**Kick-off memo: wooden hydraulic paper plane launcher**

We make wooden construction kits for children. Schools and gift shops ask for one that teaches hydraulics and ends with something that flies. We want a tabletop launcher that a child builds, fills with tap water and works by hand. It rises, tips its nose up and throws a paper plane. Plan for 30,000 kits a year. It is a cheap gift toy, so cost decides most arguments.

**What it must do**
- Lift the middle of the launching deck by at least 45 mm, and fire by itself near the top, at 20° nose up or more.
- Launch a paper plane folded from a sheet in the kit. It must also take the common foam dart, 13 mm across, 72 mm long and 1 g.
- Throw at about 5 m/s, with no more than 0.05 J in either missile.
- Carry up to 5 g at the muzzle.
- Lift and fire at a steady thumb push of 10 N and 30 mm/s, and survive 20 N.
- Leave the child at least 400 mm of free line between launcher and hand control.

**Limits**
- Without plane, line and hand control: 300 mm long, 160 mm wide and 210 mm high when raised.
- No more than 250 g, filled.
- Built by an eight-year-old without tools, glue or screws, and able to come apart again.
- Indoor use, with spilt water now and then. At least 1,000 shots.
- Toy safety to EN 71-1.

**What we have**
Our works has routers, saws, laser cutters, a print line, die-cutting presses, small moulding machines, a paint booth and kit packing. Our usual suppliers cover board, solid wood, turned parts, paper, foam, springs, wire goods, fasteners, rubber goods and medical disposables.

---

**What the brief comes down to**

Three loads size the launcher: 20 N from the thumb, the pull of the cocked elastics, and the slider's blow at the end of each shot. The deck must rise and tilt from one push, and the same push must fire it.

**1. Two equal syringes**

A 5 ml disposable syringe is cheap and sealed. One lies on the base and one is held in the hand. The bore is 12.5 mm, or 123 mm², so 20 N makes 0.16 N/mm² (1.6 bar). Equal bores give equal strokes. The stroke is 47 mm and moves 5.8 ml.

**2. A lift that also tilts**

- *Upright syringe under the deck.* Closed it is 86 mm tall, and 131 mm after a 45 mm stroke. With the base at 14.5 mm and 53 mm of catapult, that is 199 mm before any tilt, and the tilt would need a second mechanism.
- *Ramp hinged at its rear.* At 25°, the middle of a 130 mm ramp rises only 27 mm.
- *Scissor with unequal arms.* This wins. The syringe lies flat and pushes a carriage.

The long arms turn on the base's nose, 94.5 mm from the crossing, and reach 29 mm beyond it. The short arms turn on the carriage and measure 63.5 and 59.5 mm. Their upper ends carry the platform's pivot, which rises from 65 to 129 mm. The long arms' ends rise less, from 56 to 100 mm, and slide in slots in the platform's cheeks. The platform therefore tips from 6° to 29°.

The long arms come to rest on the base's shoulders. At the top, the hand piston bottoms as the pegs reach their slot ends. If the pegs alone take 20 N of thumb, each sees about 20 N, because they slide about 0.5 mm per millimetre of carriage. On the long arm that is 19 N × 29 mm = 550 N·mm at the crossing hole, or 6 MPa.

**3. Pivots cut from board**

The lower pivots are flat tongues that carry slotted 15 mm discs. The arm's eye turns on the disc with 0.4 mm of play, and a washer and an O-ring close it. The upper pivots are 6 × 4 mm flat pins that run on their corners in 7.6 mm holes.

The sliding pegs are the exception. They need a round, smooth sleeve and broad heads, so they are moulded in PP. Guards beside the heads keep a slack push fit from parting.

**4. Two channels and one slider**

The lower channel is 14 mm wide and high for the 13 mm dart. Its roof is the shelf that carries the plane. A 4 mm wing plate runs in slots in both walls. A fin stands on it and carries a T-shaped pusher behind the plane above.

Two doubled rubber bands pull about 12 N when cocked at 47 mm. They are slack over the last 8 mm, so they store about ½ × 12 N × 0.039 m = 0.23 J. With some 12 g moving, that gives 6 m/s before losses; I expect 5.5.

The fin runs for 40 mm in the shelf's slot. A child pushing one wing tip, 38.5 mm off centre, jams it only above a friction of 40 / (2 × 38.5) = 0.52.

**5. Firing without a third hand**

A separate trigger lever would need a free hand or a second line. Instead, a 46 mm link stands on an anchor on the base and runs idle in a slot of the trigger. Over the carriage's last 14 mm it reaches the slot's end and pulls the sear down.

The slider's lug is free after 3.6° of trigger turn, at about 25° nose up. The link gives 8.2° by the top, which leaves room for play. The sear holds the lug over 2.3 mm, so 12 N on 2.3 × 4 mm is 1.3 MPa. Raked 12°, its face would let the elastics turn the sear down on a 6.2 mm lever, and only a friction of 0.1 to 0.15 would hold it. A worn edge could then slip while a child loads the plane, and the shot can hit the child's face. The line from the trigger's axle to the face rises at 19 to 22°, so sear and lug are raked 24°: the elastics press the sear up, on a 2.7 mm lever. The trigger turns 0.011 rad per millimetre of carriage, so this makes firing 12 N × 8.9 mm × 0.011 = 1.2 N harder. The sear draws the slider back about 0.2 mm as it lets go.

**6. Board and how to hold it**

Plywood at this price varies too much in thickness for slots with 0.2 mm of play, so the plates are MDF. Most are 2.5 mm. The pins, one brace, the link's anchor, the slider and the trigger parts are 4 mm. Cutting everything from 4 mm would add 60% to the thin plates, which are most of the mass, and bring the launcher to about the 250 g limit.

Plain friction tabs work loose. Each main tab therefore has notches for a stretched rubber ring, which a child can fit and remove. Two ring sizes make all 40 rings, and one O-ring size makes all 12 retainers.

**7. Line and water**

The soft PVC tube is 500 mm long with a 3 mm bore, stretched over the 4 mm nozzles. At 30 mm/s it passes 3.7 ml/s and loses about 1 kPa, or 0.1 N at the thumb. No valves are needed. There are no clips either: 0.16 N/mm² on the 4.5 mm root of the cone pushes the tube off with 2.6 N, and its grip is still to be measured.

**Making it**

- *Wooden plates, 61 pieces in 35 shapes:* laser-cut MDF. The beam cuts narrow slits and sharp slot corners, which a router would leave round. Every piece has to be flat, with its joints in its outline. MDF swells if spilt water is left on it, so the cut plates are sealed in our paint booth, which adds a work step. A coat of 0.02 mm on each face takes up 4 × 0.02 = 0.08 mm of the slots' 0.2 mm of play.
- *Pegs and caps:* injection-moulded PP, with even walls, draft outside the push fit and no undercuts.
- *Foot pads:* foam cut on a steel-rule die, then bowed warm.
- *Plane:* a 157 × 108 mm sheet, die-cut and folded to four layers to bring its weight forward.
- *Bought:* syringes, tube, rings, O-rings and elastics.

**Building and servicing it**

1. Cross the foot plates, wedge in the pads, push the feet up through the base and ring them.
2. Fit the anchor and saddle. Thread the plunger through the axle plate and into its barrel, clamp the barrel, close the carriage and set the unit on the base.
3. Add the link and trigger, then the bearing discs and the arms with their braces, washers and O-rings.
4. Build the platform, pin it to the short arms, push in the pegs and hang the guards.
5. Build the catapult round the slider and set it on the deck. Add the trigger's axle, rear wall, bottom plate, top strips and elastics.
6. Fill and bleed the hand syringe and tube. Connect them with the lift down and 5.8 ml in the hand syringe.

Elastics and most rings can be changed in place. The tube pulls off for emptying.

**Check against the brief**

| Target | Verdict |
|---|---|
| Middle of the deck up 45 mm | Met: 50 mm |
| Fires by itself at 20° or more | Met by geometry: about 25°, later with play |
| Plane and 13 mm dart | Met for size: 14 mm channel, with 88 mm from the cocked wing to the floor's tip for the dart's 72 mm; flight to be tested |
| About 5 m/s | To be tested: 5.5 m/s estimated, and about 5 with the softer elastics, which store ½ × 8 N × 0.047 m = 0.19 J instead of 0.23 J |
| 0.05 J | Met at that speed: ½ × 1.5 g × 5.5² = 0.023 J |
| 5 g at the muzzle | Met: 0.05 N, 52 mm ahead of the pivot, adds at most 0.05 × 3.3 = 0.2 N to the 6 N of lifting |
| 10 N thumb push | Missed by up to 2 N: about 6 N lifting, but 9 to 12 N firing; softer elastics of 8 N must bring that to 6 + 6 × 8/12 = 10 N, with nothing to spare, and be shorter, to pull over the whole stroke; the trigger band's share doesn't shrink with them, so the link must also turn the trigger more slowly, as only 3.6° and up to 3° of play are needed of its 8.2° |
| Survive 20 N | To be tested: about 14 MPa in the carriage's axle plate, 6 MPa in both pairs of arms and in the base beside its window |
| 400 mm of line | Met: 484 mm, which is 500 mm less 8 mm on each nozzle |
| 300 × 160 × 210 mm | Met: about 250 × 137 × 184 mm |
| 250 g | Met on an estimate of 190 g |
| Built by an eight-year-old, no tools, glue or screws | Met for tools, glue and screws; the child's build is to be tested, and so is taking it apart again, above all the pegs' push fit |
| 1,000 shots, spilt water, EN 71-1 | To be tested |
| Low cost, 30,000 kits a year | Not costed; the laser and paint booth hours for 61 × 30,000 = 1.83 million plates a year must be worked out first |

**Weak spots**

- The wing stops wood on wood. A buffer would add parts; the fin keeps 2 mm clear of the blow. This stays open: ½ × 10.5 g × 5.5² = 0.16 J lands on 2 × 2.5 × 4 = 20 mm² of wall. The crushing over 1,000 shots must be worked out, and a buffer added if the walls can't take it.
- A push on the pusher's T bar, even at its middle, can still bind the slider: it acts 35 mm above a wing guided for 24.5 mm, which jams above a friction of 24.5 / (2 × 35) = 0.35. The instructions must have the child cock it by the wings.
- Only piston friction holds the height.

**Weak spot that must go**

- Firing takes up to 12 N of thumb, where a child should need 10 N. The 12 N elastics must give way to softer and shorter ones of 8 N, and the link must turn the trigger more slowly.

**Open points**

- The softer elastics and the slower link hold up the launcher's release, and the model that follows doesn't have them yet. The elastics' length and strand must be worked out from the measured pull of the rubber, and the push, the speed and their life tested.
- So does the sear, until a worn one has been seen to hold.
- So does the sealing, which the model also lacks, until coated plates have been slotted together: the slots may have to grow.

design.py (build123d, millimetres) builds the pieces and their assembly, and ends with product, the parts list, where each made piece names the folder of its shop programs. Its other words: bodies: what moves as one, the first standing still; joins: how the copies of a body hold; joints: a tree, each at 0 in the pose drawn; after: joints that move first; loose: taken away before the rest moves; stops: copies that meet at the end of a range; loops: pins that close a linkage; couples: gears, screws, belts and cables; followers: pushed along until they touch; springs: their two ends; cables: drawn only; order: each copy with the way it comes from, and how far; show: about six seconds of the product at work; along: threaded on before the wire is fixed; tube: a soft hose that may be pinched shut; pushed: stays until it is moved on; in_place: wound, tied or threaded where it sits; yearly: how many are made in a year; spec: the ratings, loads, sizes and flows of such a product; drives: what moves each axis; tools: tool points with their payload. Part 1 of 2:

FILE: design.py
"""Hydraulic paper plane launcher: a catapult on a syringe-driven scissor lift, slotted together from laser-cut MDF and rubber rings."""

import math
from collections import namedtuple

from build123d import *


# ---------------------------------------------------------------- boards, tabs and rings
THIN, THICK = 2.5, 4.0
PLAY = 0.2  # a slot is this much larger than its tab
RUN = 0.2  # gap a side between faces that guide each other
CLEAR = 0.6  # gap between faces that only pass each other
RING_HIGH, RING_WALL, RING_GRIP = 2.0, 1.4, 0.1
NOTCH, TAB_HEAD, TAB_ROUND = 0.8, 2.5, 1.5
LONG_TAB, SHORT_TAB, TAB_GAP = 24.0, 15.0, 2.2
O_BORE, O_CORD = 5.5, 3.0  # O-ring 4 x 3 as it sits: stretched by 20 to 27% on a neck, and by 60% or more to pass the tip
PIN_WIDE, PIN_NECK, PIN_TIP, PIN_HOLE = 6.0, 4.0, 2.0, 7.6
PIN_HEAD_WIDE, PIN_HEAD = 11.0, 1.8
TONGUE_WIDE, TONGUE_NECK = 8.6, 5.0

# A tab stands at (x, y) on its plate and points along way; a split tab has a gap that far from its middle.
Tab = namedtuple("Tab", "x y way wide split head notch through", defaults=(None, TAB_HEAD, NOTCH, THIN))
RIGHT, UP, LEFT, DOWN = 0, 90, 180, 270

# ---------------------------------------------------------------- base and feet; x = 0 at the nose pivot
BASE_TOP = 14.5
BASE_UNDER, BASE_MID = BASE_TOP - THIN, BASE_TOP - THIN / 2
BASE_REAR, BASE_NOSE, WAIST_Y, NOSE_Y = -191.5, 10.0, 29.3, 25.0
FRONT_FOOT_X, REAR_FOOT_X, FOOT_Y = -44.0, -152.0, 42.0
LOBE_R, LOBE_HALF, LOBE_FLARE, LOBE_KNEE_Y, LOBE_Y = 12.5, 17.5, 27.5, 39.0, 46.5
WINDOW_REAR, WINDOW_FRONT, WINDOW_WIDE = -152.0, -93.0, 20.0
FOOT_REACH, FOOT_SHOULDER, FOOT_TOE, FOOT_ARCH, FOOT_LAP = 28.0, 17.5, 20.5, 7.5, 13.0
FOOT_TAB = Tab(0, BASE_UNDER, UP, 18.0, head=3.0)
ARCH_R = 68.0
PAD_SIDE, PAD_THICK, PAD_CORNER, PAD_BOW_R = 34.0, 4.0, 3.0, 41.0
PAD_BOW = math.degrees(PAD_SIDE / (PAD_BOW_R - PAD_THICK / 2))

# ---------------------------------------------------------------- syringes and their cradle
AXIS_Z = 26.0
BARREL_D, BORE_D, BORE_LONG, BARREL_END = 14.0, 12.5, 62.0, 1.0
FLANGE_LONG, FLANGE_WIDE, FLANGE_THICK = 26.0, 16.0, 1.6
HUB_D, HUB_LONG = 6.0, 2.0
LUER_TIP, LUER_LONG, LUER_TAPER, LUER_BORE = 4.0, 8.0, 0.06, 2.2  # Luer slip cone, ISO 80369-7
NOZZLE_TIP = BORE_LONG + BARREL_END + HUB_LONG + LUER_LONG
ML, TICKS_PER_ML, SCALE_ML = 8.15, 5, 6
PISTON_LONG, PISTON_RIB, PISTON_SQUEEZE = 8.0, 1.6, 0.1
PLUNGER_LONG, RIB_WIDE, RIB_THICK, NECK_WIDE, NECK_LONG = 75.0, 11.6, 1.2, 7.5, 19.0
THUMB_D, THUMB_THICK = 15.0, 1.6
MOUTH_X = -161.0
BARREL_PLATE_X, FLANGE_PLATE_X = MOUTH_X - FLANGE_THICK - THIN / 2, MOUTH_X + THIN / 2
CLAMP_X, CLAMP_THICK = MOUTH_X - FLANGE_THICK / 2, 2 * THIN + FLANGE_THICK
CLAMP_HALF, CLAMP_SHOULDER, CLAMP_TOP = 22.5, 14.0, 35.5
CLAMP_TAB = Tab(0, CLAMP_TOP, UP, 20.0, head=3.0, through=0)
CLAMP_FOOT_TAB = Tab(0, BASE_TOP, DOWN, LONG_TAB)
SADDLE_X, SADDLE_HALF, SADDLE_TOP, SADDLE_TAB = -186.5, 16.5, 27.0, 16.0
HAND_MOUTH, HAND_HEADING, HAND_DIP = (-211.5, -134.0, 13.1), 69.0, 5.0
HAND_FILL = 21.0
TUBE_D, TUBE_BORE, CUFF_D, CUFF_TAPER = 4.6, 3.0, 5.8, 3.0
TUBE_WAY = [(-269, 4, 19), (-296, 10, 12), (-323, 21, 6.5), (-338, 46, 3), (-336, 77, 2.5), (-322, 101, 2.5), (-303, 120, 2.5),
            (-277, 126, 2.5), (-235, 112, 2.5), (-197, 83, 2.5), (-185, 55, 2.5), (-184, 10, 2.5), (-184, -35, 3)]

# ---------------------------------------------------------------- carriage
AXLE_X = -123.0
THRUST_X = THIN + THUMB_THICK  # from the axle plate
CARRIAGE_THICK = THRUST_X + THIN
CARRIAGE_HALF = AXIS_Z - BASE_TOP - THIN
CARRIAGE_TABS = [Tab(0, CARRIAGE_HALF, UP, 16.0), Tab(0, -CARRIAGE_HALF, DOWN, 16.0)]
THRUST_WIDE, CAP_LONG, CAP_WIDE = 24.0, 14.0, 28.0
PLUNGER_HOLE = (14.0, 12.4)  # closed all round; the plunger is threaded through it, piston first
SHOULDER_HIGH, RIB_SLOT = 2.0, 1.8
# At full lift the hand piston bottoms and the pegs reach the ends of their tracks, while the carriage stays clear of the window's end.
LIFT_UP = HAND_FILL

# ---------------------------------------------------------------- scissor
LONG_LOWER, LONG_UPPER, SHORT_LOWER, SHORT_UPPER = 94.5, 29.0, 63.5, 59.5
ARM_WIDE, EYE_R, DISC_D, DISC_PLAY = 16.0, 11.5, 15.0, 0.4
LONG_Y = NOSE_Y + RUN + THIN / 2
SHORT_Y = LONG_Y - THIN - RUN
AXLE_HALF = SHORT_Y - THIN / 2 - RUN
SLITS, SLIT_FROM, SLIT_PITCH, SLIT_LONG, SLIT_WIDE = 6, 64.0, 4.1, 9.5, 2.0
TEETH, TOOTH_TIP_R, TOOTH_ROOT_R, TOOTH_WIDE = 10, 9.7, 7.3, 3.0
BRACE_AT, BRACE_LONG, BRACE_WINDOW = 42.0, 31.5, (16.5, 28.0)
BRACE_TABS = [Tab(0, side * (LONG_Y - THIN / 2), way, LONG_TAB) for side, way in ((-1, DOWN), (1, UP))]
STRUT_AT, STRUT_LONG, STRUT_SPLIT = 35.0, 28.0, -1.0
STRUT_RELIEF = (12.0, 20.0)  # for the trigger's leg and the link
STRUT_TABS = [Tab(0, side * (SHORT_Y - THIN / 2), way, LONG_TAB, side * STRUT_SPLIT) for side, way in ((-1, DOWN), (1, UP))]
SPACER_D = 14.0
PEG_D, PEG_HOLE, PEG_HEAD_D, PEG_HEAD, PEG_CAP_HEAD, PEG_WALL = 6.5, 7.0, 15.6, 4.2, 3.4, 1.4
STEM_D, STEM_LONG, STEM_TIGHT, PEG_DRAFT, PEG_FILLET = 4.0, 8.0, 0.1, 0.15, 0.4  # the cap's plain stem is a push fit in the peg

# ---------------------------------------------------------------- platform; u forward and v up from its pivot
DECK_UNDER = 8.3
DECK_TOP, DECK_MID = DECK_UNDER + THIN, DECK_UNDER + THIN / 2
DECK_REAR, DECK_FRONT, DECK_NARROW, DECK_WIDE, DECK_STEP = -88.5, 19.0, 25.0, 35.0, -34.0
DECK_GAP_Y, DECK_GAP_END = 13.4, -37.0
CHEEK_Y, CHEEK_REAR, CHEEK_UNDER, CHEEK_NOSE, CHEEK_CHIN = 18.5, -95.5, -9.5, 17.0, -25.0
TRACK_REAR = -87.0
ARROWS, ARROW_FROM, ARROW_PITCH, ARROW_TIP, ARROW_TAIL, ARROW_BARB, ARROW_LINE = 4, -48.0, 10.2, 3.8, -6.0, 5.6, 1.8
FRONT_U, FRONT_TOP, FRONT_UNDER = 11.0, 1.5, -25.5
FRONT_TAB = Tab(FRONT_U, -14.5, RIGHT, SHORT_TAB, -2.0)
CHEEK_TAB = Tab(6.0, DECK_UNDER, UP, SHORT_TAB)
FLOOR_UNDER = 14.5
FLOOR_TOP, FLOOR_MID = FLOOR_UNDER + THIN, FLOOR_UNDER + THIN / 2
RISER_LONG = 21.0
RISER_TAB = Tab(-72.5, FLOOR_UNDER, UP, SHORT_TAB, head=2.0)
GUARD_AT, GUARD_SPLIT = -54.5, 1.0
GUARD_FRONT, GUARD_STEP, GUARD_UNDER, GUARD_LOW, GUARD_TOP = -42.0, -66.0, -4.5, 7.5, 13.5
GUARD_TABS = [Tab(GUARD_AT, y, way, SHORT_TAB, GUARD_SPLIT if way == UP else -GUARD_SPLIT)
              for y, way in ((-DECK_WIDE, DOWN), (DECK_WIDE, UP), (-DECK_GAP_Y, UP), (DECK_GAP_Y, DOWN))]
PEG_UNDER = LONG_Y + THIN / 2 + THIN + 2 * RUN
PEG_CAP_UNDER = CHEEK_Y - THIN / 2 - RUN
PEG_GRIP = PEG_UNDER - PEG_CAP_UNDER

# ---------------------------------------------------------------- catapult
CHANNEL = 14.0  # takes a 13 mm foam dart
WALL_Y = (CHANNEL + THIN) / 2
WALL_REAR, WALL_BROW, WALL_FRONT, WALL_TOE, WALL_TOP = -108.0, 2.5, 23.0, 15.5, 45.0
LEG_FRONT, LEG_UNDER = -89.0, -5.0
SHELF_UNDER = FLOOR_TOP + CHANNEL
SHELF_TOP, SHELF_MID = SHELF_UNDER + THIN, SHELF_UNDER + THIN / 2
STRIP_MID = WALL_TOP + THIN / 2
WING_V, RACE_REAR, RACE_FRONT = 24.0, -89.0, -9.5
TOP_TAB = Tab(-91.0, WALL_TOP, UP, LONG_TAB, 3.5)
BROW_TAB_AT, BROW_TAB = -5.0, 6.0
REAR_TAB = Tab(WALL_REAR, 21.5, LEFT, 14.0, head=2.0)  # notched, but it needs no ring
FLOOR_TAB = Tab(-21.0, FLOOR_TOP, DOWN, LONG_TAB, head=FLOOR_UNDER - RING_HIGH - DECK_TOP)
DECK_TAB = Tab(FLOOR_TAB.x, DECK_TOP, DOWN, SHORT_TAB, -1.0)
HEEL_TAB_AT, HEEL_TAB = -57.0, 10.0
LEG_TAB = Tab((WALL_REAR + LEG_FRONT) / 2, LEG_UNDER, DOWN, SHORT_TAB)
SHELF_TABS = [Tab(u, side * CHANNEL / 2, way, LONG_TAB) for u in (-68.0, -17.0) for side, way in ((-1, DOWN), (1, UP))]
HOOK_U, HOOK_Y, HOOK_HOLE, HOOK_SLIT, HOOK_OUT = -11.5, 16.5, 4.4, 1.8, 21.0
LEDGE_Y, FLOOR_WAIST, FLOOR_NOSE = 25.0, 12.5, 31.5
GUIDE_END, GUIDE_FLARE = -82.0, 6.0  # the floor's slot guides the trigger's horn this far, then widens
FLOOR_SLOT_END, FLOOR_SLOT_WIDE = -13.0, 7.0  # the sear rises freely through it, and the slider's lug runs over it
EAR_TAB = Tab(6.5, WALL_Y + THIN / 2, UP, 6.0, through=RUN)
SHELF_HOLE_U, SHELF_HOLE, BARB_U, BARB_Y, SHELF_TIP, SHELF_TAIL = 17.0, 12.0, 29.0, 12.5, 52.5, 11.0
STRIP_REAR, STRIP_FRONT, STRIP_REAR_Y, STRIP_FRONT_Y, KEEL_GAP = -113.0, 12.0, 18.0, 15.5, 4.8
FIN_SLOT_REAR, PUSHER_SLOT_REAR, PUSHER_SLOT_FRONT = -93.0, -75.0, -12.5
REAR_WALL_U, PRONG_Y, PRONG_WIDE, REAR_WALL_TAB = WALL_REAR - THIN / 2, 6.5, 6.0, 11.0
BOTTOM_REAR, BOTTOM_FRONT, BOTTOM_WIDE, BAND_NOTCH = -117.0, -88.0, 27.0, 1.5

# ---------------------------------------------------------------- slider
WING_REAR, WING_FRONT, WING_TIP, WING_ROOT_REAR, WING_ROOT_Y, WING_NOTCH_U = -32.5, -11.5, 38.5, -34.0, 14.0, -30.5
FIN_REAR, FIN_TOP, PUSHER_U = -37.0, 55.5, -19.0
FIN_NOTCH = 1.8
KEY_REAR, KEY_FRONT = -50.5, -10.5  # the fin runs this long in the shelf's slot, so one wing tip can cock it
OVERRUN = 2.0  # left ahead of the fin when the wing meets its stop
SEAT_Y, SEAT_WIDE, NOTCH_DEEP = 13.8, 3.6, 3.0  # the wing's rear notches lead the cocked elastics inside the cheeks' tabs
LUG_TAB = Tab(-22.0, WING_V + THICK / 2, DOWN, SHORT_TAB, head=2.7, notch=FIN_NOTCH, through=THICK)
PUSHER_TAB = Tab(PUSHER_U, FIN_TOP - SHORT_TAB / 2 - 1, RIGHT, SHORT_TAB, notch=FIN_NOTCH, through=THICK)
PUSHER_HALF, PUSHER_STEM, PUSHER_TOP, PUSHER_BAR, PUSHER_NECK = 16.0, CHANNEL - 2 * CLEAR, 61.0, 3.5, 55.0
PUSHER_VEE = 2.4
COCKED, DRAW = 47.0, WING_ROOT_REAR - RACE_REAR
STRAND, ELASTIC_UNDER = 1.5, 11.0  # eight strands at twice their length pull 12 N and throw at 5.5 m/s
ELASTIC_CROWNS = [(40.5, 10, 9), (38.5, 8, 7)]  # height and the two radii of each strand's slack loop

# ---------------------------------------------------------------- trigger, link and anchor
PIVOT_U, PIVOT_V, AXLE_WIDE, PIVOT_HOLE, HUB_R = -100.5, 4.0, 9.0, 10.2, 8.5
TAIL_END, TAIL_UNDER, TAIL_TOP, BAND_U, BAND_V, BAND_SEAT = -117.5, -1.0, 8.0, -112.5, 4.5, 3.0
TAIL_FREE = 1.5  # under the tail, in the rear wall's slot
SPUR_REAR, SPUR_FRONT, SPUR_END = -105.5, -94.5, -12.0
NOSE_END, NOSE_HIGH = -33.0, 6.0  # the nose rests under the deck and sets the sear's height
HORN_REAR, HORN_FRONT, HORN_TOP = -95.0, -88.0, 20.0  # the horn stays in the floor's slot through the whole turn
KNEE_U, KNEE_V, KNEE_R = -59.0, -26.0, 8.5  # the lower end of the trigger's leg
IDLE_FROM, IDLE_LONG, IDLE_WAY, IDLE_WIDE = -1.0, 37.5, 108.0, 6.5  # the slot in which the link runs idle, from the knee
SEAR_RAKE, SEAR_TOP = 24.0, 19.6  # steeper than the line from the pivot, which rises at 19 to 22 degrees: the elastics press the sear up
SEAR_UNDER = LUG_TAB.y - LUG_TAB.through - RING_HIGH - LUG_TAB.head
LUG_FRONT = LUG_TAB.x + LUG_TAB.wide / 2
TRIGGER_EYES = [(-83.0, 7.0, 10.0), (-100.0, -7.0, 3.0)]
SEAR_CLEAR, TRIGGER_TURN = 3.6, 11.5  # degrees of the trigger: the lug passes; its spur meets the rear wall
LINK_TAUT, LIFT_FIRED = 5.0, 13.0  # the lift at which the link nears its slot's end, and at which it has drawn the sear
ANCHOR_X, ANCHOR_Z, ANCHOR_R, ANCHOR_FOOT = -71.0, 24.0, 8.0, 30.0
ANCHOR_TAB = Tab(0, BASE_UNDER, UP, LONG_TAB, head=3.0)
LINK_LONG, LINK_WIDE, LINK_TONGUE, LINK_Y = 46.0, 5.5, 4.8, THICK / 2 + RUN

# ---------------------------------------------------------------- paper plane
# The usual dart, folded from a whole sheet. Its four layers bring the centre of mass to 83 mm from the nose, ahead of the neutral point at 90.
PAPER, PLANE_LONG, SHEET_WIDE = 0.1, 157.0, 108.0
EDGE_WAY, WING_WAY = 22.5, 9.5  # creases that run from the nose, in degrees from the keel
KEEL_OPEN, DIHEDRAL = 6.0, 3.0  # the keel springs open against the top strips, which hold the plane while it overhangs the shelf
# Each crease has a radius and the nose is blunt
FOLD_R, KEEL_R, NOSE_FLAT = 0.1, 0.9, 0.3
LAYERS = (0.0, 0.2, 0.5, 0.8)  # each layer's height over the outer one
PLANE_U, PLANE_PITCH = -10.3, 1.6


# ---------------------------------------------------------------- the linkage
def polar(length, degrees):
    return Vector(length * math.cos(math.radians(degrees)), length * math.sin(math.radians(degrees)))


def heading(v):
    return math.degrees(math.atan2(v.Y, v.X))


Pose = namedtuple("Pose", "long short pitch link crossing pivot peg")


def scissor(lift):
    """Angles and points of the linkage in side view, with the carriage that far ahead of its place."""
    nose, axle = Vector(0, BASE_MID), Vector(AXLE_X + lift, AXIS_Z)
    span = (axle - nose).length
    long = heading(axle - nose) - math.degrees(math.acos((LONG_LOWER**2 + span**2 - SHORT_LOWER**2) / (2 * LONG_LOWER * span)))
    crossing, peg = nose + polar(LONG_LOWER, long), nose + polar(LONG_LOWER + LONG_UPPER, long)
    short = heading(crossing - axle)
    pivot = crossing + polar(SHORT_UPPER, short)
    pitch = heading(pivot - peg)
    knee = pivot + polar(KNEE_U, pitch) + polar(KNEE_V, pitch + 90) - Vector(ANCHOR_X, ANCHOR_Z)
    link = pitch + IDLE_WAY + math.degrees(math.asin(knee.dot(polar(1, pitch + IDLE_WAY + 90)) / LINK_LONG))
    return Pose(long, short, pitch, link, crossing, pivot, peg)


def trip(lift):
    """How far the link has turned the trigger at that lift: 8 degrees at the top, of which play and tolerance take up to 3."""
    pose = scissor(lift)
    axle = pose.pivot + Vector(PIVOT_U, PIVOT_V).rotate(Axis.Z, pose.pitch)
    arm = (Vector(KNEE_U - PIVOT_U, KNEE_V - PIVOT_V) + polar(IDLE_FROM, IDLE_WAY)).rotate(Axis.Z, pose.pitch)
    down = Vector(ANCHOR_X, ANCHOR_Z) - axle
    spread = math.degrees(math.acos((arm.length**2 + down.length**2 - LINK_LONG**2) / (2 * arm.length * down.length)))
    return max(0, heading(arm) - heading(down) - spread)


def landing():
    """Where the carriage stands when the long arms lie on the base's shoulders."""
    shoulder = Vector(FRONT_FOOT_X + LOBE_HALF, BASE_TOP - BASE_MID)
    crossing = polar(LONG_LOWER, heading(shoulder) - math.degrees(math.asin(ARM_WIDE / 2 / shoulder.length)))
    return crossing.X - math.sqrt(SHORT_LOWER**2 - (BASE_MID + crossing.Y - AXIS_Z)**2) - AXLE_X


LIFT_DOWN = round(landing(), 2)
POSE, LOWERED, RAISED = scissor(0), scissor(LIFT_DOWN), scissor(LIFT_UP)
TRACK_FRONT = -(RAISED.pivot - RAISED.peg).length - (PEG_HOLE - PEG_D) / 2 - PEG_DRAFT


def frame(x, z, degrees):
    return Pos(x, 0, z) * Rot(0, -degrees, 0)


LONG_ARMS = frame(0, BASE_MID, POSE.long)
SHORT_ARMS = frame(AXLE_X, AXIS_Z, POSE.short)
PLATFORM = frame(POSE.pivot.X, POSE.pivot.Y, POSE.pitch)
LIFT_SYRINGE = Pos(MOUTH_X, 0, AXIS_Z)
HAND_SYRINGE = Pos(*HAND_MOUTH) * Rot(0, 0, HAND_HEADING + 180) * Rot(0, -HAND_DIP, 0) * Rot(90, 0, 0)
LIFT_PISTON_X = AXLE_X + THIN / 2 + THUMB_THICK - PLUNGER_LONG
SIDES = (-1, 1)


def upright(y):
    """A plate that stands fore and aft."""
    return Pos(0, y, 0) * Rot(90, 0, 0)


def across(x):
    """A plate that stands crosswise."""
    return Location(Plane.YZ.offset(x))


def level(z):
    return Pos(0, 0, z)


def root_of(tab):
    return Pos(tab.x, tab.y) * Rot(0, 0, tab.way - UP)


def seat_of(tab):
    """Where a tab's ring sits, in its plate's coordinates."""
    return root_of(tab) * Pos(0, tab.through + RING_HIGH / 2) * Rot(-90, 0, 0)


# ---------------------------------------------------------------- shapes that recur
def outline(*corners):
    """A polygon; a third number rounds that corner."""
    with BuildSketch() as shape:
        Polygon(*[c[:2] for c in corners], align=None)
        for x, y, radius in (c for c in corners if len(c) == 3):
            fillet(shape.vertices().sort_by_distance((x, y, 0))[0], radius)
    return shape.sketch


def about_x(*half):
    return outline(*half, *[(c[0], -c[1], *c[2:]) for c in reversed(half) if c[1]])


def about_y(*half):
    return outline(*half, *[(-c[0], *c[1:]) for c in reversed(half) if c[0]])


def add_tabs(*tabs):
    """Tabs with a notch on each edge for their ring."""
    for tab in tabs:
        half, neck, low = tab.wide / 2, tab.wide / 2 - tab.notch, tab.through
        high, tip = low + RING_HIGH, low + RING_HIGH + tab.head
        add(root_of(tab) * about_y((half, -1), (half, low), (neck, low), (neck, high), (half, high), (half, tip, TAB_ROUND)))
        if tab.split is not None:
            gap = TAB_GAP / 2
            add(root_of(tab) * Pos(tab.split, 0) * about_y((gap, 0), (gap, tip - 0.8), (gap + 0.8, tip), (gap + 0.8, tip + 1)), mode=Mode.SUBTRACT)


def cut_slot(x, y, long, thick=THIN, turn=0, split=None):
    """The slot for a tab; a split tab has two."""
    ends = [(-long / 2, long / 2)] if split is None else [(-long / 2, split - TAB_GAP / 2), (split + TAB_GAP / 2, long / 2)]
    with Locations(Pos(x, y) * Rot(0, 0, turn)):
        for start, end in ends:
            with Locations(((start + end) / 2, 0)):
                Rectangle(end - start + PLAY, thick + PLAY, mode=Mode.SUBTRACT)


def cut_hole(x, y, d):
    with Locations((x, y)):
        Circle(d / 2, mode=Mode.SUBTRACT)


def cut_box(x0, y0, x1, y1):
    with Locations(((x0 + x1) / 2, (y0 + y1) / 2)):
        Rectangle(abs(x1 - x0), abs(y1 - y0), mode=Mode.SUBTRACT)


def tongue(grip, wide, neck):
    """A tongue along +y that passes grip and carries an O-ring beyond it."""
    tip = grip + O_CORD + PIN_TIP
    return about_y((wide / 2, -1), (wide / 2, grip), (neck / 2, grip), (neck / 2, grip + O_CORD), (wide / 2, grip + O_CORD), (wide / 2, tip, 1.2))


def add_axle_tongues(shoulder, turn):
    """The two tongues that carry a bearing disc and a toothed washer each."""
    with Locations(Rot(0, 0, turn), Rot(0, 0, turn + 180)):
        add(Pos(0, shoulder) * tongue(2 * THIN + 2 * RUN, TONGUE_WIDE, TONGUE_NECK))


def cut_hooks():
    """Eyes for the elastics, slit toward the front for threading."""
    for side in SIDES:
        cut_hole(HOOK_U, side * HOOK_Y, HOOK_HOLE)
        cut_box(HOOK_U, side * HOOK_Y - HOOK_SLIT / 2, HOOK_U + 9, side * HOOK_Y + HOOK_SLIT / 2)


def arm_blank(length):
    """An arm with its large eye at the origin."""
    with BuildSketch() as blank:
        Circle(EYE_R)
        with Locations((length / 2, 0)):
            SlotCenterToCenter(length, ARM_WIDE)
        fillet([v for v in blank.vertices() if 1 < v.X < EYE_R and abs(v.Y) > 1], 10)
        Circle((DISC_D + DISC_PLAY) / 2, mode=Mode.SUBTRACT)
    return blank.sketch


# ---------------------------------------------------------------- base group
def make_base():
    rear, front = REAR_FOOT_X, FRONT_FOOT_X
    with BuildPart() as base:
        with BuildSketch() as plan:
            add(about_x((BASE_REAR, WAIST_Y, 2), (rear - LOBE_FLARE, WAIST_Y, 4), (rear - LOBE_HALF, LOBE_KNEE_Y, 6), (rear - LOBE_HALF, LOBE_Y, 2),
                        (rear + LOBE_HALF, LOBE_Y, 2), (rear + LOBE_HALF, LOBE_KNEE_Y, 6), (rear + LOBE_FLARE, WAIST_Y, 4),
                        (front - LOBE_FLARE, WAIST_Y, 4), (front - LOBE_HALF, LOBE_KNEE_Y, 6), (front - LOBE_HALF, LOBE_Y, 2),
                        (front + LOBE_HALF, LOBE_Y, 2), (front + LOBE_HALF, NOSE_Y), (BASE_NOSE, NOSE_Y, 1)))
            feet = [(x, side * FOOT_Y) for x in (rear, front) for side in SIDES]
            with Locations(*feet):
                Circle(LOBE_R)
            fillet([v for v in plan.vertices() if abs(abs(v.Y) - LOBE_Y) < 0.01 and min(abs(v.X - rear), abs(v.X - front)) < LOBE_R], 3)
            add_axle_tongues(NOSE_Y, 0)
            for x, y in feet:
                cut_slot(x, y, FOOT_TAB.wide)
                cut_slot(x, y, FOOT_TAB.wide, turn=90)
            cut_box(WINDOW_REAR, -WINDOW_WIDE / 2, WINDOW_FRONT, WINDOW_WIDE / 2)
            cut_slot(ANCHOR_X, 0, ANCHOR_TAB.wide, THICK)
            cut_slot(CLAMP_X, 0, CLAMP_FOOT_TAB.wide, CLAMP_THICK, 90)
            cut_slot(SADDLE_X, 0, SADDLE_TAB, turn=90)
        extrude(amount=THIN / 2, both=True)
    return base.part


def foot_blank():
    with BuildSketch() as blank:
        add(about_y((FOOT_REACH + 1.5, 0, 2), (FOOT_SHOULDER, BASE_UNDER, 2)))
        add_tabs(FOOT_TAB)
        with BuildSketch(mode=Mode.SUBTRACT):
            with Locations((0, FOOT_ARCH - ARCH_R)):
                Circle(ARCH_R)
            add(about_y((FOOT_TOE + 0.8, -1), (FOOT_TOE, 1), (FOOT_TOE, FOOT_ARCH + 1)), mode=Mode.INTERSECT)
    return blank.sketch


def make_lower_foot_plate():
    with BuildPart() as plate:
        with BuildSketch():
            add(foot_blank())
            cut_box(-(THIN + PLAY) / 2, FOOT_LAP, (THIN + PLAY) / 2, 2 * FOOT_LAP)
        extrude(amount=THIN / 2, both=True)
    return plate.part


def make_upper_foot_plate():
    with BuildPart() as plate:
        with BuildSketch():
            add(foot_blank())
            cut_box(-(THIN + PLAY) / 2, 0, (THIN + PLAY) / 2, FOOT_LAP)
        extrude(amount=THIN / 2, both=True)
    return plate.part


def make_foot_pad():
    """A foam square, bowed about the x axis; its blunt corners are wedged between the foot's four toes."""
    half, corner_turn = PAD_SIDE / 2, PAD_BOW / 2 * (1 - PAD_CORNER / PAD_SIDE)
    with BuildPart() as pad:
        with BuildSketch(Plane.XZ.rotated((PAD_BOW / 2, 0, 0))):
            with Locations((0, PAD_BOW_R - PAD_THICK / 2)):
                Rectangle(PAD_SIDE, PAD_THICK)
        revolve(axis=Axis((0, 0, 0), (-1, 0, 0)), revolution_arc=PAD_BOW)
        with Locations(*[Rot(turn * corner_turn, 0, 0) * Pos(end * (half - PAD_CORNER / 2), 0, PAD_BOW_R) * Rot(0, 0, -turn * 90 + turn * end * 45)
                         for turn in SIDES for end in SIDES]):
            Box(PAD_CORNER, 3 * PAD_CORNER, 3 * PAD_THICK, align=(Align.MIN, Align.CENTER, Align.CENTER), mode=Mode.SUBTRACT)
    return pad.part


def make_saddle():
    with BuildPart() as saddle:
        with BuildSketch():
            add(about_y((SADDLE_TAB / 2, BASE_UNDER - 2, 1), (SADDLE_TAB / 2, BASE_TOP), (SADDLE_HALF, BASE_TOP, 1), (SADDLE_HALF, SADDLE_TOP, 2.5)))
            with Locations((0, AXIS_Z + BARREL_D / 2)):
                SlotOverall(2 * BARREL_D, BARREL_D + PLAY, rotation=90, mode=Mode.SUBTRACT)
        extrude(amount=THIN / 2, both=True)
    return saddle.part


def make_barrel_plate():
    with BuildPart() as plate:
        with BuildSketch():
            add(about_y((CLAMP_HALF, BASE_TOP, 1), (CLAMP_HALF, 23, 3), (CLAMP_SHOULDER - 2, CLAMP_TOP, 1)))
            add_tabs(CLAMP_TAB, CLAMP_FOOT_TAB)
            cut_hole(0, AXIS_Z, BARREL_D + PLAY)
        extrude(amount=THIN / 2, both=True)
    return plate.part


def make_flange_plate():
    """Straddles the plunger's crossed ribs and holds the barrel's flange against the barrel plate."""
    reach = RIB_WIDE / 2 + 0.7
    with BuildPart() as plate:
        with BuildSketch():
            add(about_y((CLAMP_HALF + 1, BASE_TOP, 1), (CLAMP_HALF + 1, 18, 3), (CLAMP_SHOULDER, 30, 3), (CLAMP_SHOULDER, CLAMP_TOP, 2)))
            add_tabs(CLAMP_TAB, CLAMP_FOOT_TAB)
            cut_box(-reach, 0, reach, AXIS_Z + RIB_THICK / 2 + 2 * RUN)
            cut_box(-RIB_SLOT / 2, AXIS_Z, RIB_SLOT / 2, AXIS_Z + reach)
        extrude(amount=THIN / 2, both=True)
    return plate.part


def make_anchor():
    with BuildPart() as anchor:
        with BuildSketch() as shape:
            add(about_y((ANCHOR_FOOT / 2, BASE_UNDER - THICK, 1.5), (ANCHOR_FOOT / 2, BASE_UNDER)))
            add_tabs(ANCHOR_TAB)
            with Locations((0, ANCHOR_Z)):
                Circle(ANCHOR_R)
            fillet([v for v in shape.vertices() if abs((Vector(v) - Vector(0, ANCHOR_Z)).length - ANCHOR_R) < 0.01 and v.Y < ANCHOR_Z - 1], 1.5)
            cut_hole(0, ANCHOR_Z, PIN_HOLE)
        extrude(amount=THICK / 2, both=True)
    return anchor.part


# ---------------------------------------------------------------- carriage
def make_axle_plate():
    """Carries the short arms; the caps lie between its shoulders."""
    shoulder = AXLE_HALF - CAP_WIDE / 2 - CLEAR
    with BuildPart() as plate:
        with BuildSketch():
            Rectangle(2 * AXLE_HALF, 2 * CARRIAGE_HALF)
            with Locations(*[(side * (AXLE_HALF - shoulder / 2), 0) for side in SIDES]):
                RectangleRounded(shoulder, 2 * (CARRIAGE_HALF + SHOULDER_HIGH), 1.5)
            add_tabs(*CARRIAGE_TABS)
            add_axle_tongues(AXLE_HALF, 90)
            SlotOverall(*PLUNGER_HOLE, mode=Mode.SUBTRACT)
        extrude(amount=THIN / 2, both=True)
    return plate.part


def make_thrust_plate():
    with BuildPart() as plate:
        with BuildSketch():
            RectangleRounded(THRUST_WIDE, 2 * CARRIAGE_HALF, 1)
            add_tabs(*CARRIAGE_TABS)
        extrude(amount=THIN / 2, both=True)
    return plate.part


def make_carriage_cap():
    with BuildPart() as cap:
        with BuildSketch():
            RectangleRounded(CAP_LONG, CAP_WIDE, 2)
            cut_slot(0, 0, CARRIAGE_TABS[0].wide, CARRIAGE_THICK, 90)
        extrude(amount=THIN / 2, both=True)
    return cap.part


# ---------------------------------------------------------------- scissor
def make_bearing_disc():
    with BuildPart() as disc:
        with BuildSketch():
            Circle(DISC_D / 2)
            cut_slot(0, 0, TONGUE_WIDE)
        extrude(amount=THIN / 2, both=True)
    return disc.part


def make_toothed_washer():
    with BuildPart() as washer:
        with BuildSketch() as shape:
            Circle(TOOTH_ROOT_R)
            with PolarLocations(TOOTH_TIP_R / 2, TEETH):
                SlotOverall(TOOTH_TIP_R, TOOTH_WIDE)
            fillet([v for v in shape.vertices() if abs(Vector(v).length - TOOTH_ROOT_R) < 0.01], 0.7)
            cut_slot(0, 0, TONGUE_WIDE)
        extrude(amount=THIN / 2, both=True)
    return washer.part


def make_long_arm():
    with BuildPart() as arm:
        with BuildSketch():
            add(arm_blank(LONG_LOWER + LONG_UPPER))
            cut_hole(LONG_LOWER, 0, PIN_HOLE)
            cut_hole(LONG_LOWER + LONG_UPPER, 0, PEG_HOLE)
            cut_slot(BRACE_AT, 0, LONG_TAB)
            with Locations(*[(SLIT_FROM + k * SLIT_PITCH, 0) for k in range(SLITS)]):
                SlotOverall(SLIT_LONG, SLIT_WIDE, rotation=90, mode=Mode.SUBTRACT)
        extrude(amount=THIN / 2, both=True)
    return arm.part


def make_short_arm():
    with BuildPart() as arm:
        with BuildSketch():
            add(arm_blank(SHORT_LOWER + SHORT_UPPER))
            cut_hole(SHORT_LOWER, 0, PIN_HOLE)
            cut_hole(SHORT_LOWER + SHORT_UPPER, 0, PIN_HOLE)
            cut_slot(STRUT_AT, 0, LONG_TAB, THICK, split=STRUT_SPLIT)
        extrude(amount=THIN / 2, both=True)
    return arm.part


def make_window_brace():
    with BuildPart() as brace:
        with BuildSketch():
            RectangleRounded(BRACE_LONG, 2 * LONG_Y - THIN, 1)
            add_tabs(*BRACE_TABS)
            RectangleRounded(*BRACE_WINDOW, 2, mode=Mode.SUBTRACT)
        extrude(amount=THIN / 2, both=True)
    return brace.part


def make_short_brace():
    with BuildPart() as brace:
        with BuildSketch():
            RectangleRounded(STRUT_LONG, 2 * SHORT_Y - THIN, 1)
            add_tabs(*STRUT_TABS)
            with Locations((STRUT_LONG / 2, 0)):
                RectangleRounded(2 * STRUT_RELIEF[0], STRUT_RELIEF[1], 3, mode=Mode.SUBTRACT)
        extrude(amount=THICK / 2, both=True)
    return brace.part


CROSSING_PIN_Y, PIVOT_PIN_Y = SHORT_Y - THIN / 2 - 0.1, CHEEK_Y - THIN / 2 - 0.1  # under the heads
CROSSING_GRIP, PIVOT_GRIP = LONG_Y + THIN / 2 + 0.1 - CROSSING_PIN_Y, SHORT_Y + THIN / 2 + 0.1 - PIVOT_PIN_Y


def headed_pin(grip):
    """A flat pin that runs on its four corners in a round hole."""
    with BuildPart() as pin:
        with BuildSketch():
            add(about_y((PIN_HEAD_WIDE / 2, -PIN_HEAD, 1.2), (PIN_HEAD_WIDE / 2, 0)))
            add(tongue(grip, PIN_WIDE, PIN_NECK))
        extrude(amount=THICK / 2, both=True)
    return pin.part


def make_crossing_pin():
    return headed_pin(CROSSING_GRIP)


def make_pivot_pin():
    return headed_pin(PIVOT_GRIP)


def make_spacer():
    with BuildPart() as spacer:
        with BuildSketch():
            Circle(SPACER_D / 2)
            cut_hole(0, 0, PIN_HOLE)
        extrude(amount=THIN / 2, both=True)
    return spacer.part


def peg_head(high):
    """Half section of a hollow mushroom head, whose rim stands on y = 0."""
    rim = PEG_HEAD_D / 2
    with BuildSketch() as head:
        add(outline((0, 0), (rim, 0), (rim - 0.1, high - 1, high - 1.6), (PEG_D / 2, high, 12), (0, high)))
        add(outline((0, 0), (rim - PEG_WALL, 0), (rim - PEG_WALL - 0.1, high - 0.8 - PEG_WALL, high - 2.8), (PEG_D / 2, high - PEG_WALL), (0, high - PEG_WALL)), mode=Mode.SUBTRACT)
    return head.sketch


def make_peg():
    """Its sleeve is the pin that slides in the cheek's slot."""
    r, bore, roof = PEG_D / 2, STEM_D / 2, PEG_HEAD - PEG_WALL
    with BuildPart() as peg:
        with BuildSketch(Plane.XZ) as section:
            add(peg_head(PEG_HEAD))
            add(outline((bore - 0.1, roof + 0.5), (bore - 0.1, roof), (bore, STEM_LONG - PEG_GRIP), (bore, 0.3 - PEG_GRIP),
                        (bore + 0.3, -PEG_GRIP), (r - PEG_DRAFT - 0.2, -PEG_GRIP), (r - PEG_DRAFT, 0.2 - PEG_GRIP), (r, roof), (r, roof + 0.5)))
            fillet([section.vertices().sort_by_distance((x, roof, 0))[0] for x in (bore, r)], PEG_FILLET)
        revolve(axis=Axis.Z)
    return peg.part


def make_peg_cap():
    stem, boss, roof = (STEM_D + STEM_TIGHT) / 2, STEM_D / 2 + 0.7, PEG_CAP_HEAD - PEG_WALL
    with BuildPart() as cap:
        with BuildSketch(Plane.XZ) as section:
            add(peg_head(PEG_CAP_HEAD))
            add(outline((1.1, roof + 0.5), (0.9, roof), (1.0, -STEM_LONG + 1), (stem - 0.4, -STEM_LONG + 1), (stem, -STEM_LONG + 1.4),
                        (stem, 0), (boss - 0.05, 0), (boss, roof), (boss, roof + 0.5)))
            fillet([section.vertices().sort_by_distance((x, roof, 0))[0] for x in (0.9, boss)], PEG_FILLET)
        revolve(axis=Axis.Z)
    return cap.part


# ---------------------------------------------------------------- platform
def make_deck():
    with BuildPart() as deck:
        with BuildSketch():
            add(about_x((DECK_GAP_END, DECK_GAP_Y, 1), (DECK_REAR, DECK_GAP_Y, 1.5), (DECK_REAR, DECK_WIDE, 2), (DECK_STEP, DECK_WIDE, 2),
                        (DECK_STEP, DECK_NARROW, 7), (DECK_FRONT, DECK_NARROW, 2)))
            add_tabs(*GUARD_TABS)
            for side in SIDES:
                cut_slot(CHEEK_TAB.x, side * CHEEK_Y, CHEEK_TAB.wide)
                cut_slot(RISER_TAB.x, side * CHEEK_Y, RISER_LONG)
                cut_slot(DECK_TAB.x, side * WALL_Y, DECK_TAB.wide, split=-DECK_TAB.split)
        extrude(amount=THIN / 2, both=True)
    return deck.part


def make_cheek():
    end_r = (DECK_UNDER - CHEEK_UNDER) / 2 - 0.1
    riser_rear, riser_front = RISER_TAB.x - RISER_LONG / 2, RISER_TAB.x + RISER_LONG / 2
    with BuildPart() as cheek:
        with BuildSketch():
            add(outline((CHEEK_REAR, CHEEK_UNDER, end_r), (-12, CHEEK_UNDER, 4), (5.5, CHEEK_CHIN, 3), (FRONT_U, CHEEK_CHIN, 1), (FRONT_U, FRONT_TOP + PLAY),
                        (CHEEK_NOSE, FRONT_TOP + PLAY, 1.5), (CHEEK_NOSE, DECK_UNDER, 1.5), (riser_front, DECK_UNDER), (riser_front, FLOOR_UNDER, 1.2),
                        (riser_rear, FLOOR_UNDER, 1.2), (riser_rear, DECK_UNDER), (CHEEK_REAR, DECK_UNDER, end_r)))
            add_tabs(CHEEK_TAB, RISER_TAB, FRONT_TAB)
            cut_hole(0, 0, PIN_HOLE)
            with Locations(((TRACK_REAR + TRACK_FRONT) / 2, 0)):
                SlotCenterToCenter(TRACK_FRONT - TRACK_REAR, PEG_HOLE, mode=Mode.SUBTRACT)
            for k in range(ARROWS):
                with Locations((ARROW_FROM + k * ARROW_PITCH, ARROW_TIP)):
                    for turn in (-38, 38):
                        Rectangle(ARROW_LINE, ARROW_BARB, rotation=turn, align=(Align.MIN if turn < 0 else Align.MAX, Align.MAX), mode=Mode.SUBTRACT)
                cut_box(ARROW_FROM + k * ARROW_PITCH - ARROW_LINE / 2, ARROW_TAIL, ARROW_FROM + k * ARROW_PITCH + ARROW_LINE / 2, ARROW_TIP - ARROW_LINE)
        extrude(amount=THIN / 2, both=True)
    return cheek.part


def make_front_plate():
    with BuildPart() as plate:
        with BuildSketch():
            add(about_y((DECK_NARROW, FRONT_UNDER, 2), (DECK_NARROW, FRONT_TOP, 2)))
            for side in SIDES:
                cut_slot(side * CHEEK_Y, FRONT_TAB.y, FRONT_TAB.wide, turn=90, split=-FRONT_TAB.split)
        extrude(amount=THIN / 2, both=True)
    return plate.part


def make_guard():
    """Hangs on the deck beside the head of a peg or of its cap, so that neither can work out."""
    with BuildPart() as guard:
        with BuildSketch():
            add(outline((DECK_REAR + 0.5, GUARD_UNDER, 2), (GUARD_FRONT, GUARD_UNDER, 2), (GUARD_FRONT, GUARD_TOP, 2), (GUARD_STEP, GUARD_TOP, 2),
                        (GUARD_STEP, GUARD_LOW, 2), (DECK_REAR + 0.5, GUARD_LOW, 2)))
            cut_slot(GUARD_AT, DECK_MID, SHORT_TAB, split=GUARD_SPLIT)
        extrude(amount=THIN / 2, both=True)
    return guard.part


# ---------------------------------------------------------------- catapult
def make_wall():
    brow, heel = BROW_TAB / 2, HEEL_TAB / 2
    with BuildPart() as wall:
        with BuildSketch():
            add(outline((WALL_REAR, LEG_UNDER), (LEG_FRONT, LEG_UNDER), (LEG_FRONT, FLOOR_TOP),
                        (HEEL_TAB_AT - heel, FLOOR_TOP), (HEEL_TAB_AT - heel, FLOOR_UNDER - 1.5, 1), (HEEL_TAB_AT + heel, FLOOR_UNDER - 1.5, 1), (HEEL_TAB_AT + heel, FLOOR_TOP),
                        (WALL_TOE, FLOOR_TOP), (WALL_TOE, FLOOR_UNDER - 0.5, 1.5), (WALL_FRONT, FLOOR_UNDER - 0.5, 2), (WALL_FRONT, SHELF_UNDER, 2),
                        (WALL_BROW, SHELF_UNDER), (WALL_BROW, WALL_TOP, 1.5),
                        (BROW_TAB_AT + brow, WALL_TOP), (BROW_TAB_AT + brow, WALL_TOP + THIN, 0.8), (BROW_TAB_AT - brow, WALL_TOP + THIN, 0.8), (BROW_TAB_AT - brow, WALL_TOP),
                        (WALL_REAR, WALL_TOP, 1)))
            add_tabs(TOP_TAB, FLOOR_TAB, DECK_TAB, LEG_TAB, REAR_TAB)
            cut_box(RACE_REAR, WING_V - THICK / 2 - RUN, RACE_FRONT, WING_V + THICK / 2 + RUN)
            for tab in SHELF_TABS[::2]:
                cut_slot(tab.x, SHELF_MID, tab.wide)
            cut_slot(PIVOT_U, PIVOT_V, AXLE_WIDE, THICK)
        extrude(amount=THIN / 2, both=True)
    return wall.part


def make_floor():
    guide, slot, nose = THICK / 2 + RUN, FLOOR_SLOT_WIDE / 2, CHANNEL / 2 - PLAY / 2
    with BuildPart() as floor:
        with BuildSketch():
            add(about_x((FLOOR_SLOT_END, slot), (GUIDE_END + GUIDE_FLARE, slot), (GUIDE_END, guide), (LEG_FRONT + PLAY, guide),
                        (LEG_FRONT + PLAY, LEDGE_Y, 2), (-61, LEDGE_Y, 3), (-54, FLOOR_WAIST, 3),
                        (-27, FLOOR_WAIST, 5), (-16, HOOK_OUT, 6), (-5, HOOK_OUT, 2), (-5, FLOOR_WAIST, 1), (WALL_TOE - PLAY, FLOOR_WAIST, 1.5),
                        (WALL_TOE - PLAY, nose), (FLOOR_NOSE, nose, nose - 0.1)))
            cut_hooks()
            for side in SIDES:
                cut_slot(FLOOR_TAB.x, side * WALL_Y, FLOOR_TAB.wide)
                cut_slot(HEEL_TAB_AT, side * WALL_Y, HEEL_TAB)
                cut_slot(RISER_TAB.x, side * CHEEK_Y, RISER_TAB.wide)
        extrude(amount=THIN / 2, both=True)
    return floor.part


def make_shelf():
    """Roofs the dart's channel and carries the plane's keel."""
    half, outer, hook_tab = CHANNEL / 2, WALL_Y + THIN / 2, SHELF_TABS[-1]
    lobe_rear, lobe_front, lobe_root = hook_tab.x - hook_tab.wide / 2, hook_tab.x + hook_tab.wide / 2, outer + RING_HIGH
    with BuildPart() as shelf:
        with BuildSketch():
            add(about_x((WALL_REAR - THIN, SHELF_TAIL / 2), (WALL_REAR, SHELF_TAIL / 2), (WALL_REAR, half), (WALL_BROW + PLAY, half), (WALL_BROW + PLAY, outer),
                        (12, outer, 3), (SHELF_HOLE_U + 1, outer + 2, 10), (BARB_U - 2, outer - 1, 2), (BARB_U, BARB_Y, 1), (SHELF_TIP + 2, 0, 2)))
            add_tabs(*SHELF_TABS, EAR_TAB, EAR_TAB._replace(y=-EAR_TAB.y, way=DOWN))
            for side in SIDES:
                add(outline((lobe_rear + 3, side * lobe_root), (lobe_rear + 3, side * (lobe_root + 2)), (-16, side * HOOK_OUT, 6), (lobe_front, side * HOOK_OUT, 2), (lobe_front, side * lobe_root)))
            cut_hooks()
            cut_box(KEY_REAR - DRAW - CLEAR, -THICK / 2 - RUN, KEY_FRONT + OVERRUN, THICK / 2 + RUN)
            cut_hole(SHELF_HOLE_U, 0, SHELF_HOLE)
        extrude(amount=THIN / 2, both=True)
    return shelf.part


def make_top_strip():
    fin, pusher, outer = THICK / 2 + CLEAR, CHANNEL / 2, WALL_Y + THIN / 2
    with BuildPart() as strip:
        with BuildSketch():
            add(outline((STRIP_REAR, PLAY / 2), (FIN_SLOT_REAR, PLAY / 2), (FIN_SLOT_REAR, fin), (PUSHER_SLOT_REAR, fin), (PUSHER_SLOT_REAR, pusher),
                        (PUSHER_SLOT_FRONT, pusher), (PUSHER_SLOT_FRONT, KEEL_GAP / 2, 1), (STRIP_FRONT, KEEL_GAP / 2, 1.5), (STRIP_FRONT, outer, 1.5),
                        (1, outer), (-4, STRIP_FRONT_Y, 4), (STRIP_REAR, STRIP_REAR_Y, 2)))
            add_tabs(EAR_TAB)
            cut_slot(TOP_TAB.x, WALL_Y, TOP_TAB.wide, split=TOP_TAB.split)
            cut_slot(BROW_TAB_AT, WALL_Y, BROW_TAB)
            cut_slot(REAR_WALL_U, PRONG_Y, PRONG_WIDE, turn=90)
        extrude(amount=THIN / 2, both=True)
    return strip.part

def make_rear_wall():
    prong_in, prong_out, wide, leg = PRONG_Y - PRONG_WIDE / 2, PRONG_Y + PRONG_WIDE / 2, BOTTOM_WIDE / 2, WALL_Y + THIN
    with BuildPart() as wall:
        with BuildSketch():
            add(about_y((REAR_WALL_TAB / 2, LEG_UNDER - THIN), (REAR_WALL_TAB / 2, LEG_UNDER), (leg, LEG_UNDER, 1), (leg, 12, 2), (wide, 14, 2), (wide, 34, 2),
                        (leg, 35.5, 1), (leg, 39, 1.5), (STRIP_REAR_Y - 0.5, 42, 1.5), (STRIP_REAR_Y - 0.5, WALL_TOP, 1),
                        (prong_out, WALL_TOP), (prong_out, WALL_TOP + THIN), (prong_in, WALL_TOP + THIN), (prong_in, WALL_TOP)))
            for side in SIDES:
                cut_slot(side * WALL_Y, REAR_TAB.y, REAR_TAB.wide, turn=90)
            cut_slot(0, SHELF_MID, SHELF_TAIL)
            cut_box(-THICK / 2 - RUN, TAIL_UNDER - TAIL_FREE, THICK / 2 + RUN, FLOOR_MID)
        extrude(amount=THIN / 2, both=True)
    return wall.part


def make_bottom_plate():
    half, band = BOTTOM_WIDE / 2, RING_HIGH / 2 + PLAY
    with BuildPart() as plate:
        with BuildSketch():
            add(about_x((BOTTOM_REAR, half, 2), (BAND_U - band, half), (BAND_U - band, half - BAND_NOTCH), (BAND_U + band, half - BAND_NOTCH), (BAND_U + band, half), (BOTTOM_FRONT, half, 2)))
            for side in SIDES:
                cut_slot(LEG_TAB.x, side * WALL_Y, LEG_TAB.wide)
            cut_slot(REAR_WALL_U, 0, REAR_WALL_TAB, turn=90)
            cut_box(REAR_WALL_U, -THICK / 2 - RUN, SPUR_FRONT + 1, THICK / 2 + RUN)  # guides the trigger's spur
        extrude(amount=THIN / 2, both=True)
    return plate.part


# ---------------------------------------------------------------- slider
def make_wing():
    tip_r = (WING_FRONT - WING_REAR) / 2 - 0.1
    seat, seat_in, seat_out = WING_REAR + NOTCH_DEEP, SEAT_Y - SEAT_WIDE / 2, SEAT_Y + SEAT_WIDE / 2
    with BuildPart() as wing:
        with BuildSketch():
            add(about_x((WING_ROOT_REAR, seat_in, 1.5), (seat, seat_in, 0.5), (seat, seat_out, 0.5), (WING_REAR, seat_out, 1),
                        (WING_REAR, WING_TIP, tip_r), (WING_FRONT, WING_TIP, tip_r), (WING_FRONT, WING_ROOT_Y), (RACE_FRONT, WING_ROOT_Y, 1.5)))
            with Locations(*[(HOOK_U + 1, side * HOOK_Y) for side in SIDES]):
                RectangleRounded(2 * NOTCH_DEEP, 2 * (HOOK_Y - WING_ROOT_Y), 1.5, mode=Mode.SUBTRACT)
            cut_slot(LUG_TAB.x, 0, LUG_TAB.wide, THICK)
        extrude(amount=THICK / 2, both=True)
    return wing.part


def make_fin():
    """Its lug, under the wing, is raked to match the trigger's sear."""
    rake = LUG_TAB.head * math.tan(math.radians(SEAR_RAKE))
    with BuildPart() as fin:
        with BuildSketch():
            add(outline((WING_ROOT_REAR, LUG_TAB.y), (KEY_FRONT, LUG_TAB.y), (KEY_FRONT, SHELF_TOP, 1), (PUSHER_U, SHELF_TOP), (PUSHER_U, FIN_TOP),
                        (FIN_REAR, FIN_TOP, 2.5), (FIN_REAR, SHELF_TOP + 1, 2), (KEY_REAR, SHELF_TOP + 1, 1), (KEY_REAR, SHELF_UNDER - 1.5, 1)))
            add_tabs(LUG_TAB, PUSHER_TAB)
            add(outline((LUG_FRONT - 3, SEAR_UNDER), (LUG_FRONT, SEAR_UNDER), (LUG_FRONT - rake, SEAR_UNDER + LUG_TAB.head), (LUG_FRONT - 3, SEAR_UNDER + LUG_TAB.head)))
            add(outline((LUG_FRONT, SEAR_UNDER), (LUG_FRONT + 1, SEAR_UNDER), (LUG_FRONT + 1, SEAR_UNDER + LUG_TAB.head), (LUG_FRONT - rake, SEAR_UNDER + LUG_TAB.head)), mode=Mode.SUBTRACT)
        extrude(amount=THICK / 2, both=True)
    return fin.part


def make_pusher():
    stem, bar, slot_top = PUSHER_STEM / 2, PUSHER_TOP - PUSHER_BAR, PUSHER_TAB.y + PUSHER_TAB.wide / 2
    with BuildPart() as pusher:
        with BuildSketch():
            add(about_y((stem, SHELF_TOP + RUN + CLEAR, 1), (stem, PUSHER_NECK), (PUSHER_HALF, bar, 1.5), (PUSHER_HALF, PUSHER_TOP, 1.5)))
            cut_slot(0, PUSHER_TAB.y, PUSHER_TAB.wide, THICK, 90)
            add(about_y((PUSHER_VEE / 2, slot_top), (0, slot_top + PUSHER_VEE)), mode=Mode.SUBTRACT)
        extrude(amount=THICK / 2, both=True)
    return pusher.part


# ---------------------------------------------------------------- release
def make_trigger():
    """The band on its tail lifts the sear until the nose meets the deck; the link pulls it down at the end of its slot."""
    top, rake, front = FLOOR_TOP - 0.3, math.tan(math.radians(SEAR_RAKE)), KNEE_U + KNEE_R
    sear_root, sear_tip = [(LUG_FRONT - COCKED - (v - SEAR_UNDER) * rake, v) for v in (top, SEAR_TOP)]
    knee = Pos(KNEE_U, KNEE_V) * Rot(0, 0, IDLE_WAY)
    thigh, shin = [tuple((knee * Pos(along, KNEE_R)).position)[:2] for along in (IDLE_LONG / 2 + 2, 0)]
    with BuildPart() as trigger:
        with BuildSketch():
            add(outline((TAIL_END, TAIL_UNDER, 1), (SPUR_REAR, TAIL_UNDER), (SPUR_REAR, SPUR_END, 2), (SPUR_FRONT, SPUR_END, 2), (SPUR_FRONT, TAIL_UNDER),
                        (-87, TAIL_UNDER, 6), (-80, -6, 8), (*thigh, 5), shin, (KNEE_U, KNEE_V), (front, KNEE_V), (front, -5, 6),
                        (NOSE_END, DECK_UNDER - NOSE_HIGH, 2), (NOSE_END, DECK_UNDER, 0.5), (front, DECK_UNDER, 2),
                        (front, top - 1.5, 4), (sear_tip[0] + 2, SEAR_TOP, 1), sear_tip, sear_root,
                        (HORN_FRONT + HORN_TOP - top, top, 2), (HORN_FRONT, HORN_TOP, 2), (HORN_REAR, HORN_TOP, 2), (PIVOT_U, TAIL_TOP), (TAIL_END, TAIL_TOP, 2)))
            with Locations((PIVOT_U, PIVOT_V)):
                Circle(HUB_R)
            with Locations(knee):
                Circle(KNEE_R)
            cut_hole(PIVOT_U, PIVOT_V, PIVOT_HOLE)
            cut_box(BAND_U - BAND_SEAT / 2, BAND_V, BAND_U + BAND_SEAT / 2, TAIL_TOP + 1)
            for eye in TRIGGER_EYES:
                cut_hole(*eye)
            with Locations(knee * Pos(IDLE_FROM + IDLE_LONG / 2, 0)):
                SlotCenterToCenter(IDLE_LONG, IDLE_WIDE, mode=Mode.SUBTRACT)
        extrude(amount=THICK / 2, both=True)
    return trigger.part


def make_trigger_axle():
    outer = WALL_Y + THIN / 2
    with BuildPart() as axle:
        with BuildSketch():
            Rectangle(AXLE_WIDE, 2 * outer)
            with Locations(Rot(0, 0, 0), Rot(0, 0, 180)):
                add(tongue(outer, PIN_WIDE, PIN_NECK))
            with Locations((0, -CHANNEL / 2 + 1.5), (0, CHANNEL / 2 - 1.5)):
                Circle(1.5, mode=Mode.SUBTRACT)
        extrude(amount=THICK / 2, both=True)
    return axle.part


def make_link():
    """Stands crosswise beside the trigger; one tongue turns in the anchor, the other runs in the trigger's slot."""
    with BuildPart() as link:
        with BuildSketch():
            add(outline((-PIN_WIDE / 2 - 2, LINK_Y), (LINK_LONG + PIN_WIDE / 2 + 1, LINK_Y), (LINK_LONG + PIN_WIDE / 2 + 1, LINK_Y + LINK_WIDE, 2), (-PIN_WIDE / 2 - 2, LINK_Y + LINK_WIDE, 2)))
            with Locations(*[Pos(x, LINK_Y) * Rot(0, 0, 180) for x in (0, LINK_LONG)]):
                add(tongue(2 * LINK_Y, PIN_WIDE, PIN_NECK))
            for side in SIDES:
                cut_box(LINK_LONG + side * LINK_TONGUE / 2, -LINK_Y, LINK_LONG + side * PIN_WIDE, LINK_Y)
        extrude(amount=THICK / 2, both=True)
    return link.part


# ---------------------------------------------------------------- paper plane
# A crease runs from the nose, way degrees from the keel on the flat sheet; a positive angle folds toward the sheet's inner face.
Crease = namedtuple("Crease", "way angle radius")
WING_FOLD = 90 - KEEL_OPEN - DIHEDRAL
CREASES = [
    Crease(0, 90 - KEEL_OPEN, KEEL_R),  # half of the keel
    Crease(WING_WAY, -WING_FOLD, FOLD_R),
    Crease(EDGE_WAY, 180, (LAYERS[3] - PAPER) / 2),  # leading edge
    Crease(2 * EDGE_WAY - WING_WAY, WING_FOLD, FOLD_R + LAYERS[3]),
    Crease(2 * EDGE_WAY, 180, FOLD_R),  # the sheet's corner, tucked under the flap
    Crease(2 * EDGE_WAY + WING_WAY, -WING_FOLD, FOLD_R + LAYERS[2]),
    Crease(3 * EDGE_WAY, -180, FOLD_R),
    Crease(4 * EDGE_WAY - WING_WAY, WING_FOLD, FOLD_R + LAYERS[1]),
]
PANEL_ENDS = [crease.way for crease in CREASES[1:]] + [4 * EDGE_WAY]


def crease_long(way):
    """From the nose to the sheet's edge."""
    along = polar(1, way)
    return 1 / max(along.X / PLANE_LONG, along.Y / (SHEET_WIDE / 2))


def panel(start, end):
    """The paper between two creases, with x along the first: its corners, and the place of the second."""
    half_turn = Rot(0, 0, (end - start) / 2)
    onward = half_turn * Pos(0, NOSE_FLAT) * half_turn
    sheet_corner = Vector(PLANE_LONG, SHEET_WIDE / 2)
    corners = [Vector(), Vector(crease_long(start), 0), *[sheet_corner.rotate(Axis.Z, -start)] * (start < heading(sheet_corner) < end),
               (onward * Pos(crease_long(end), 0)).position, onward.position]
    return [(corner.X, corner.Y) for corner in corners], onward
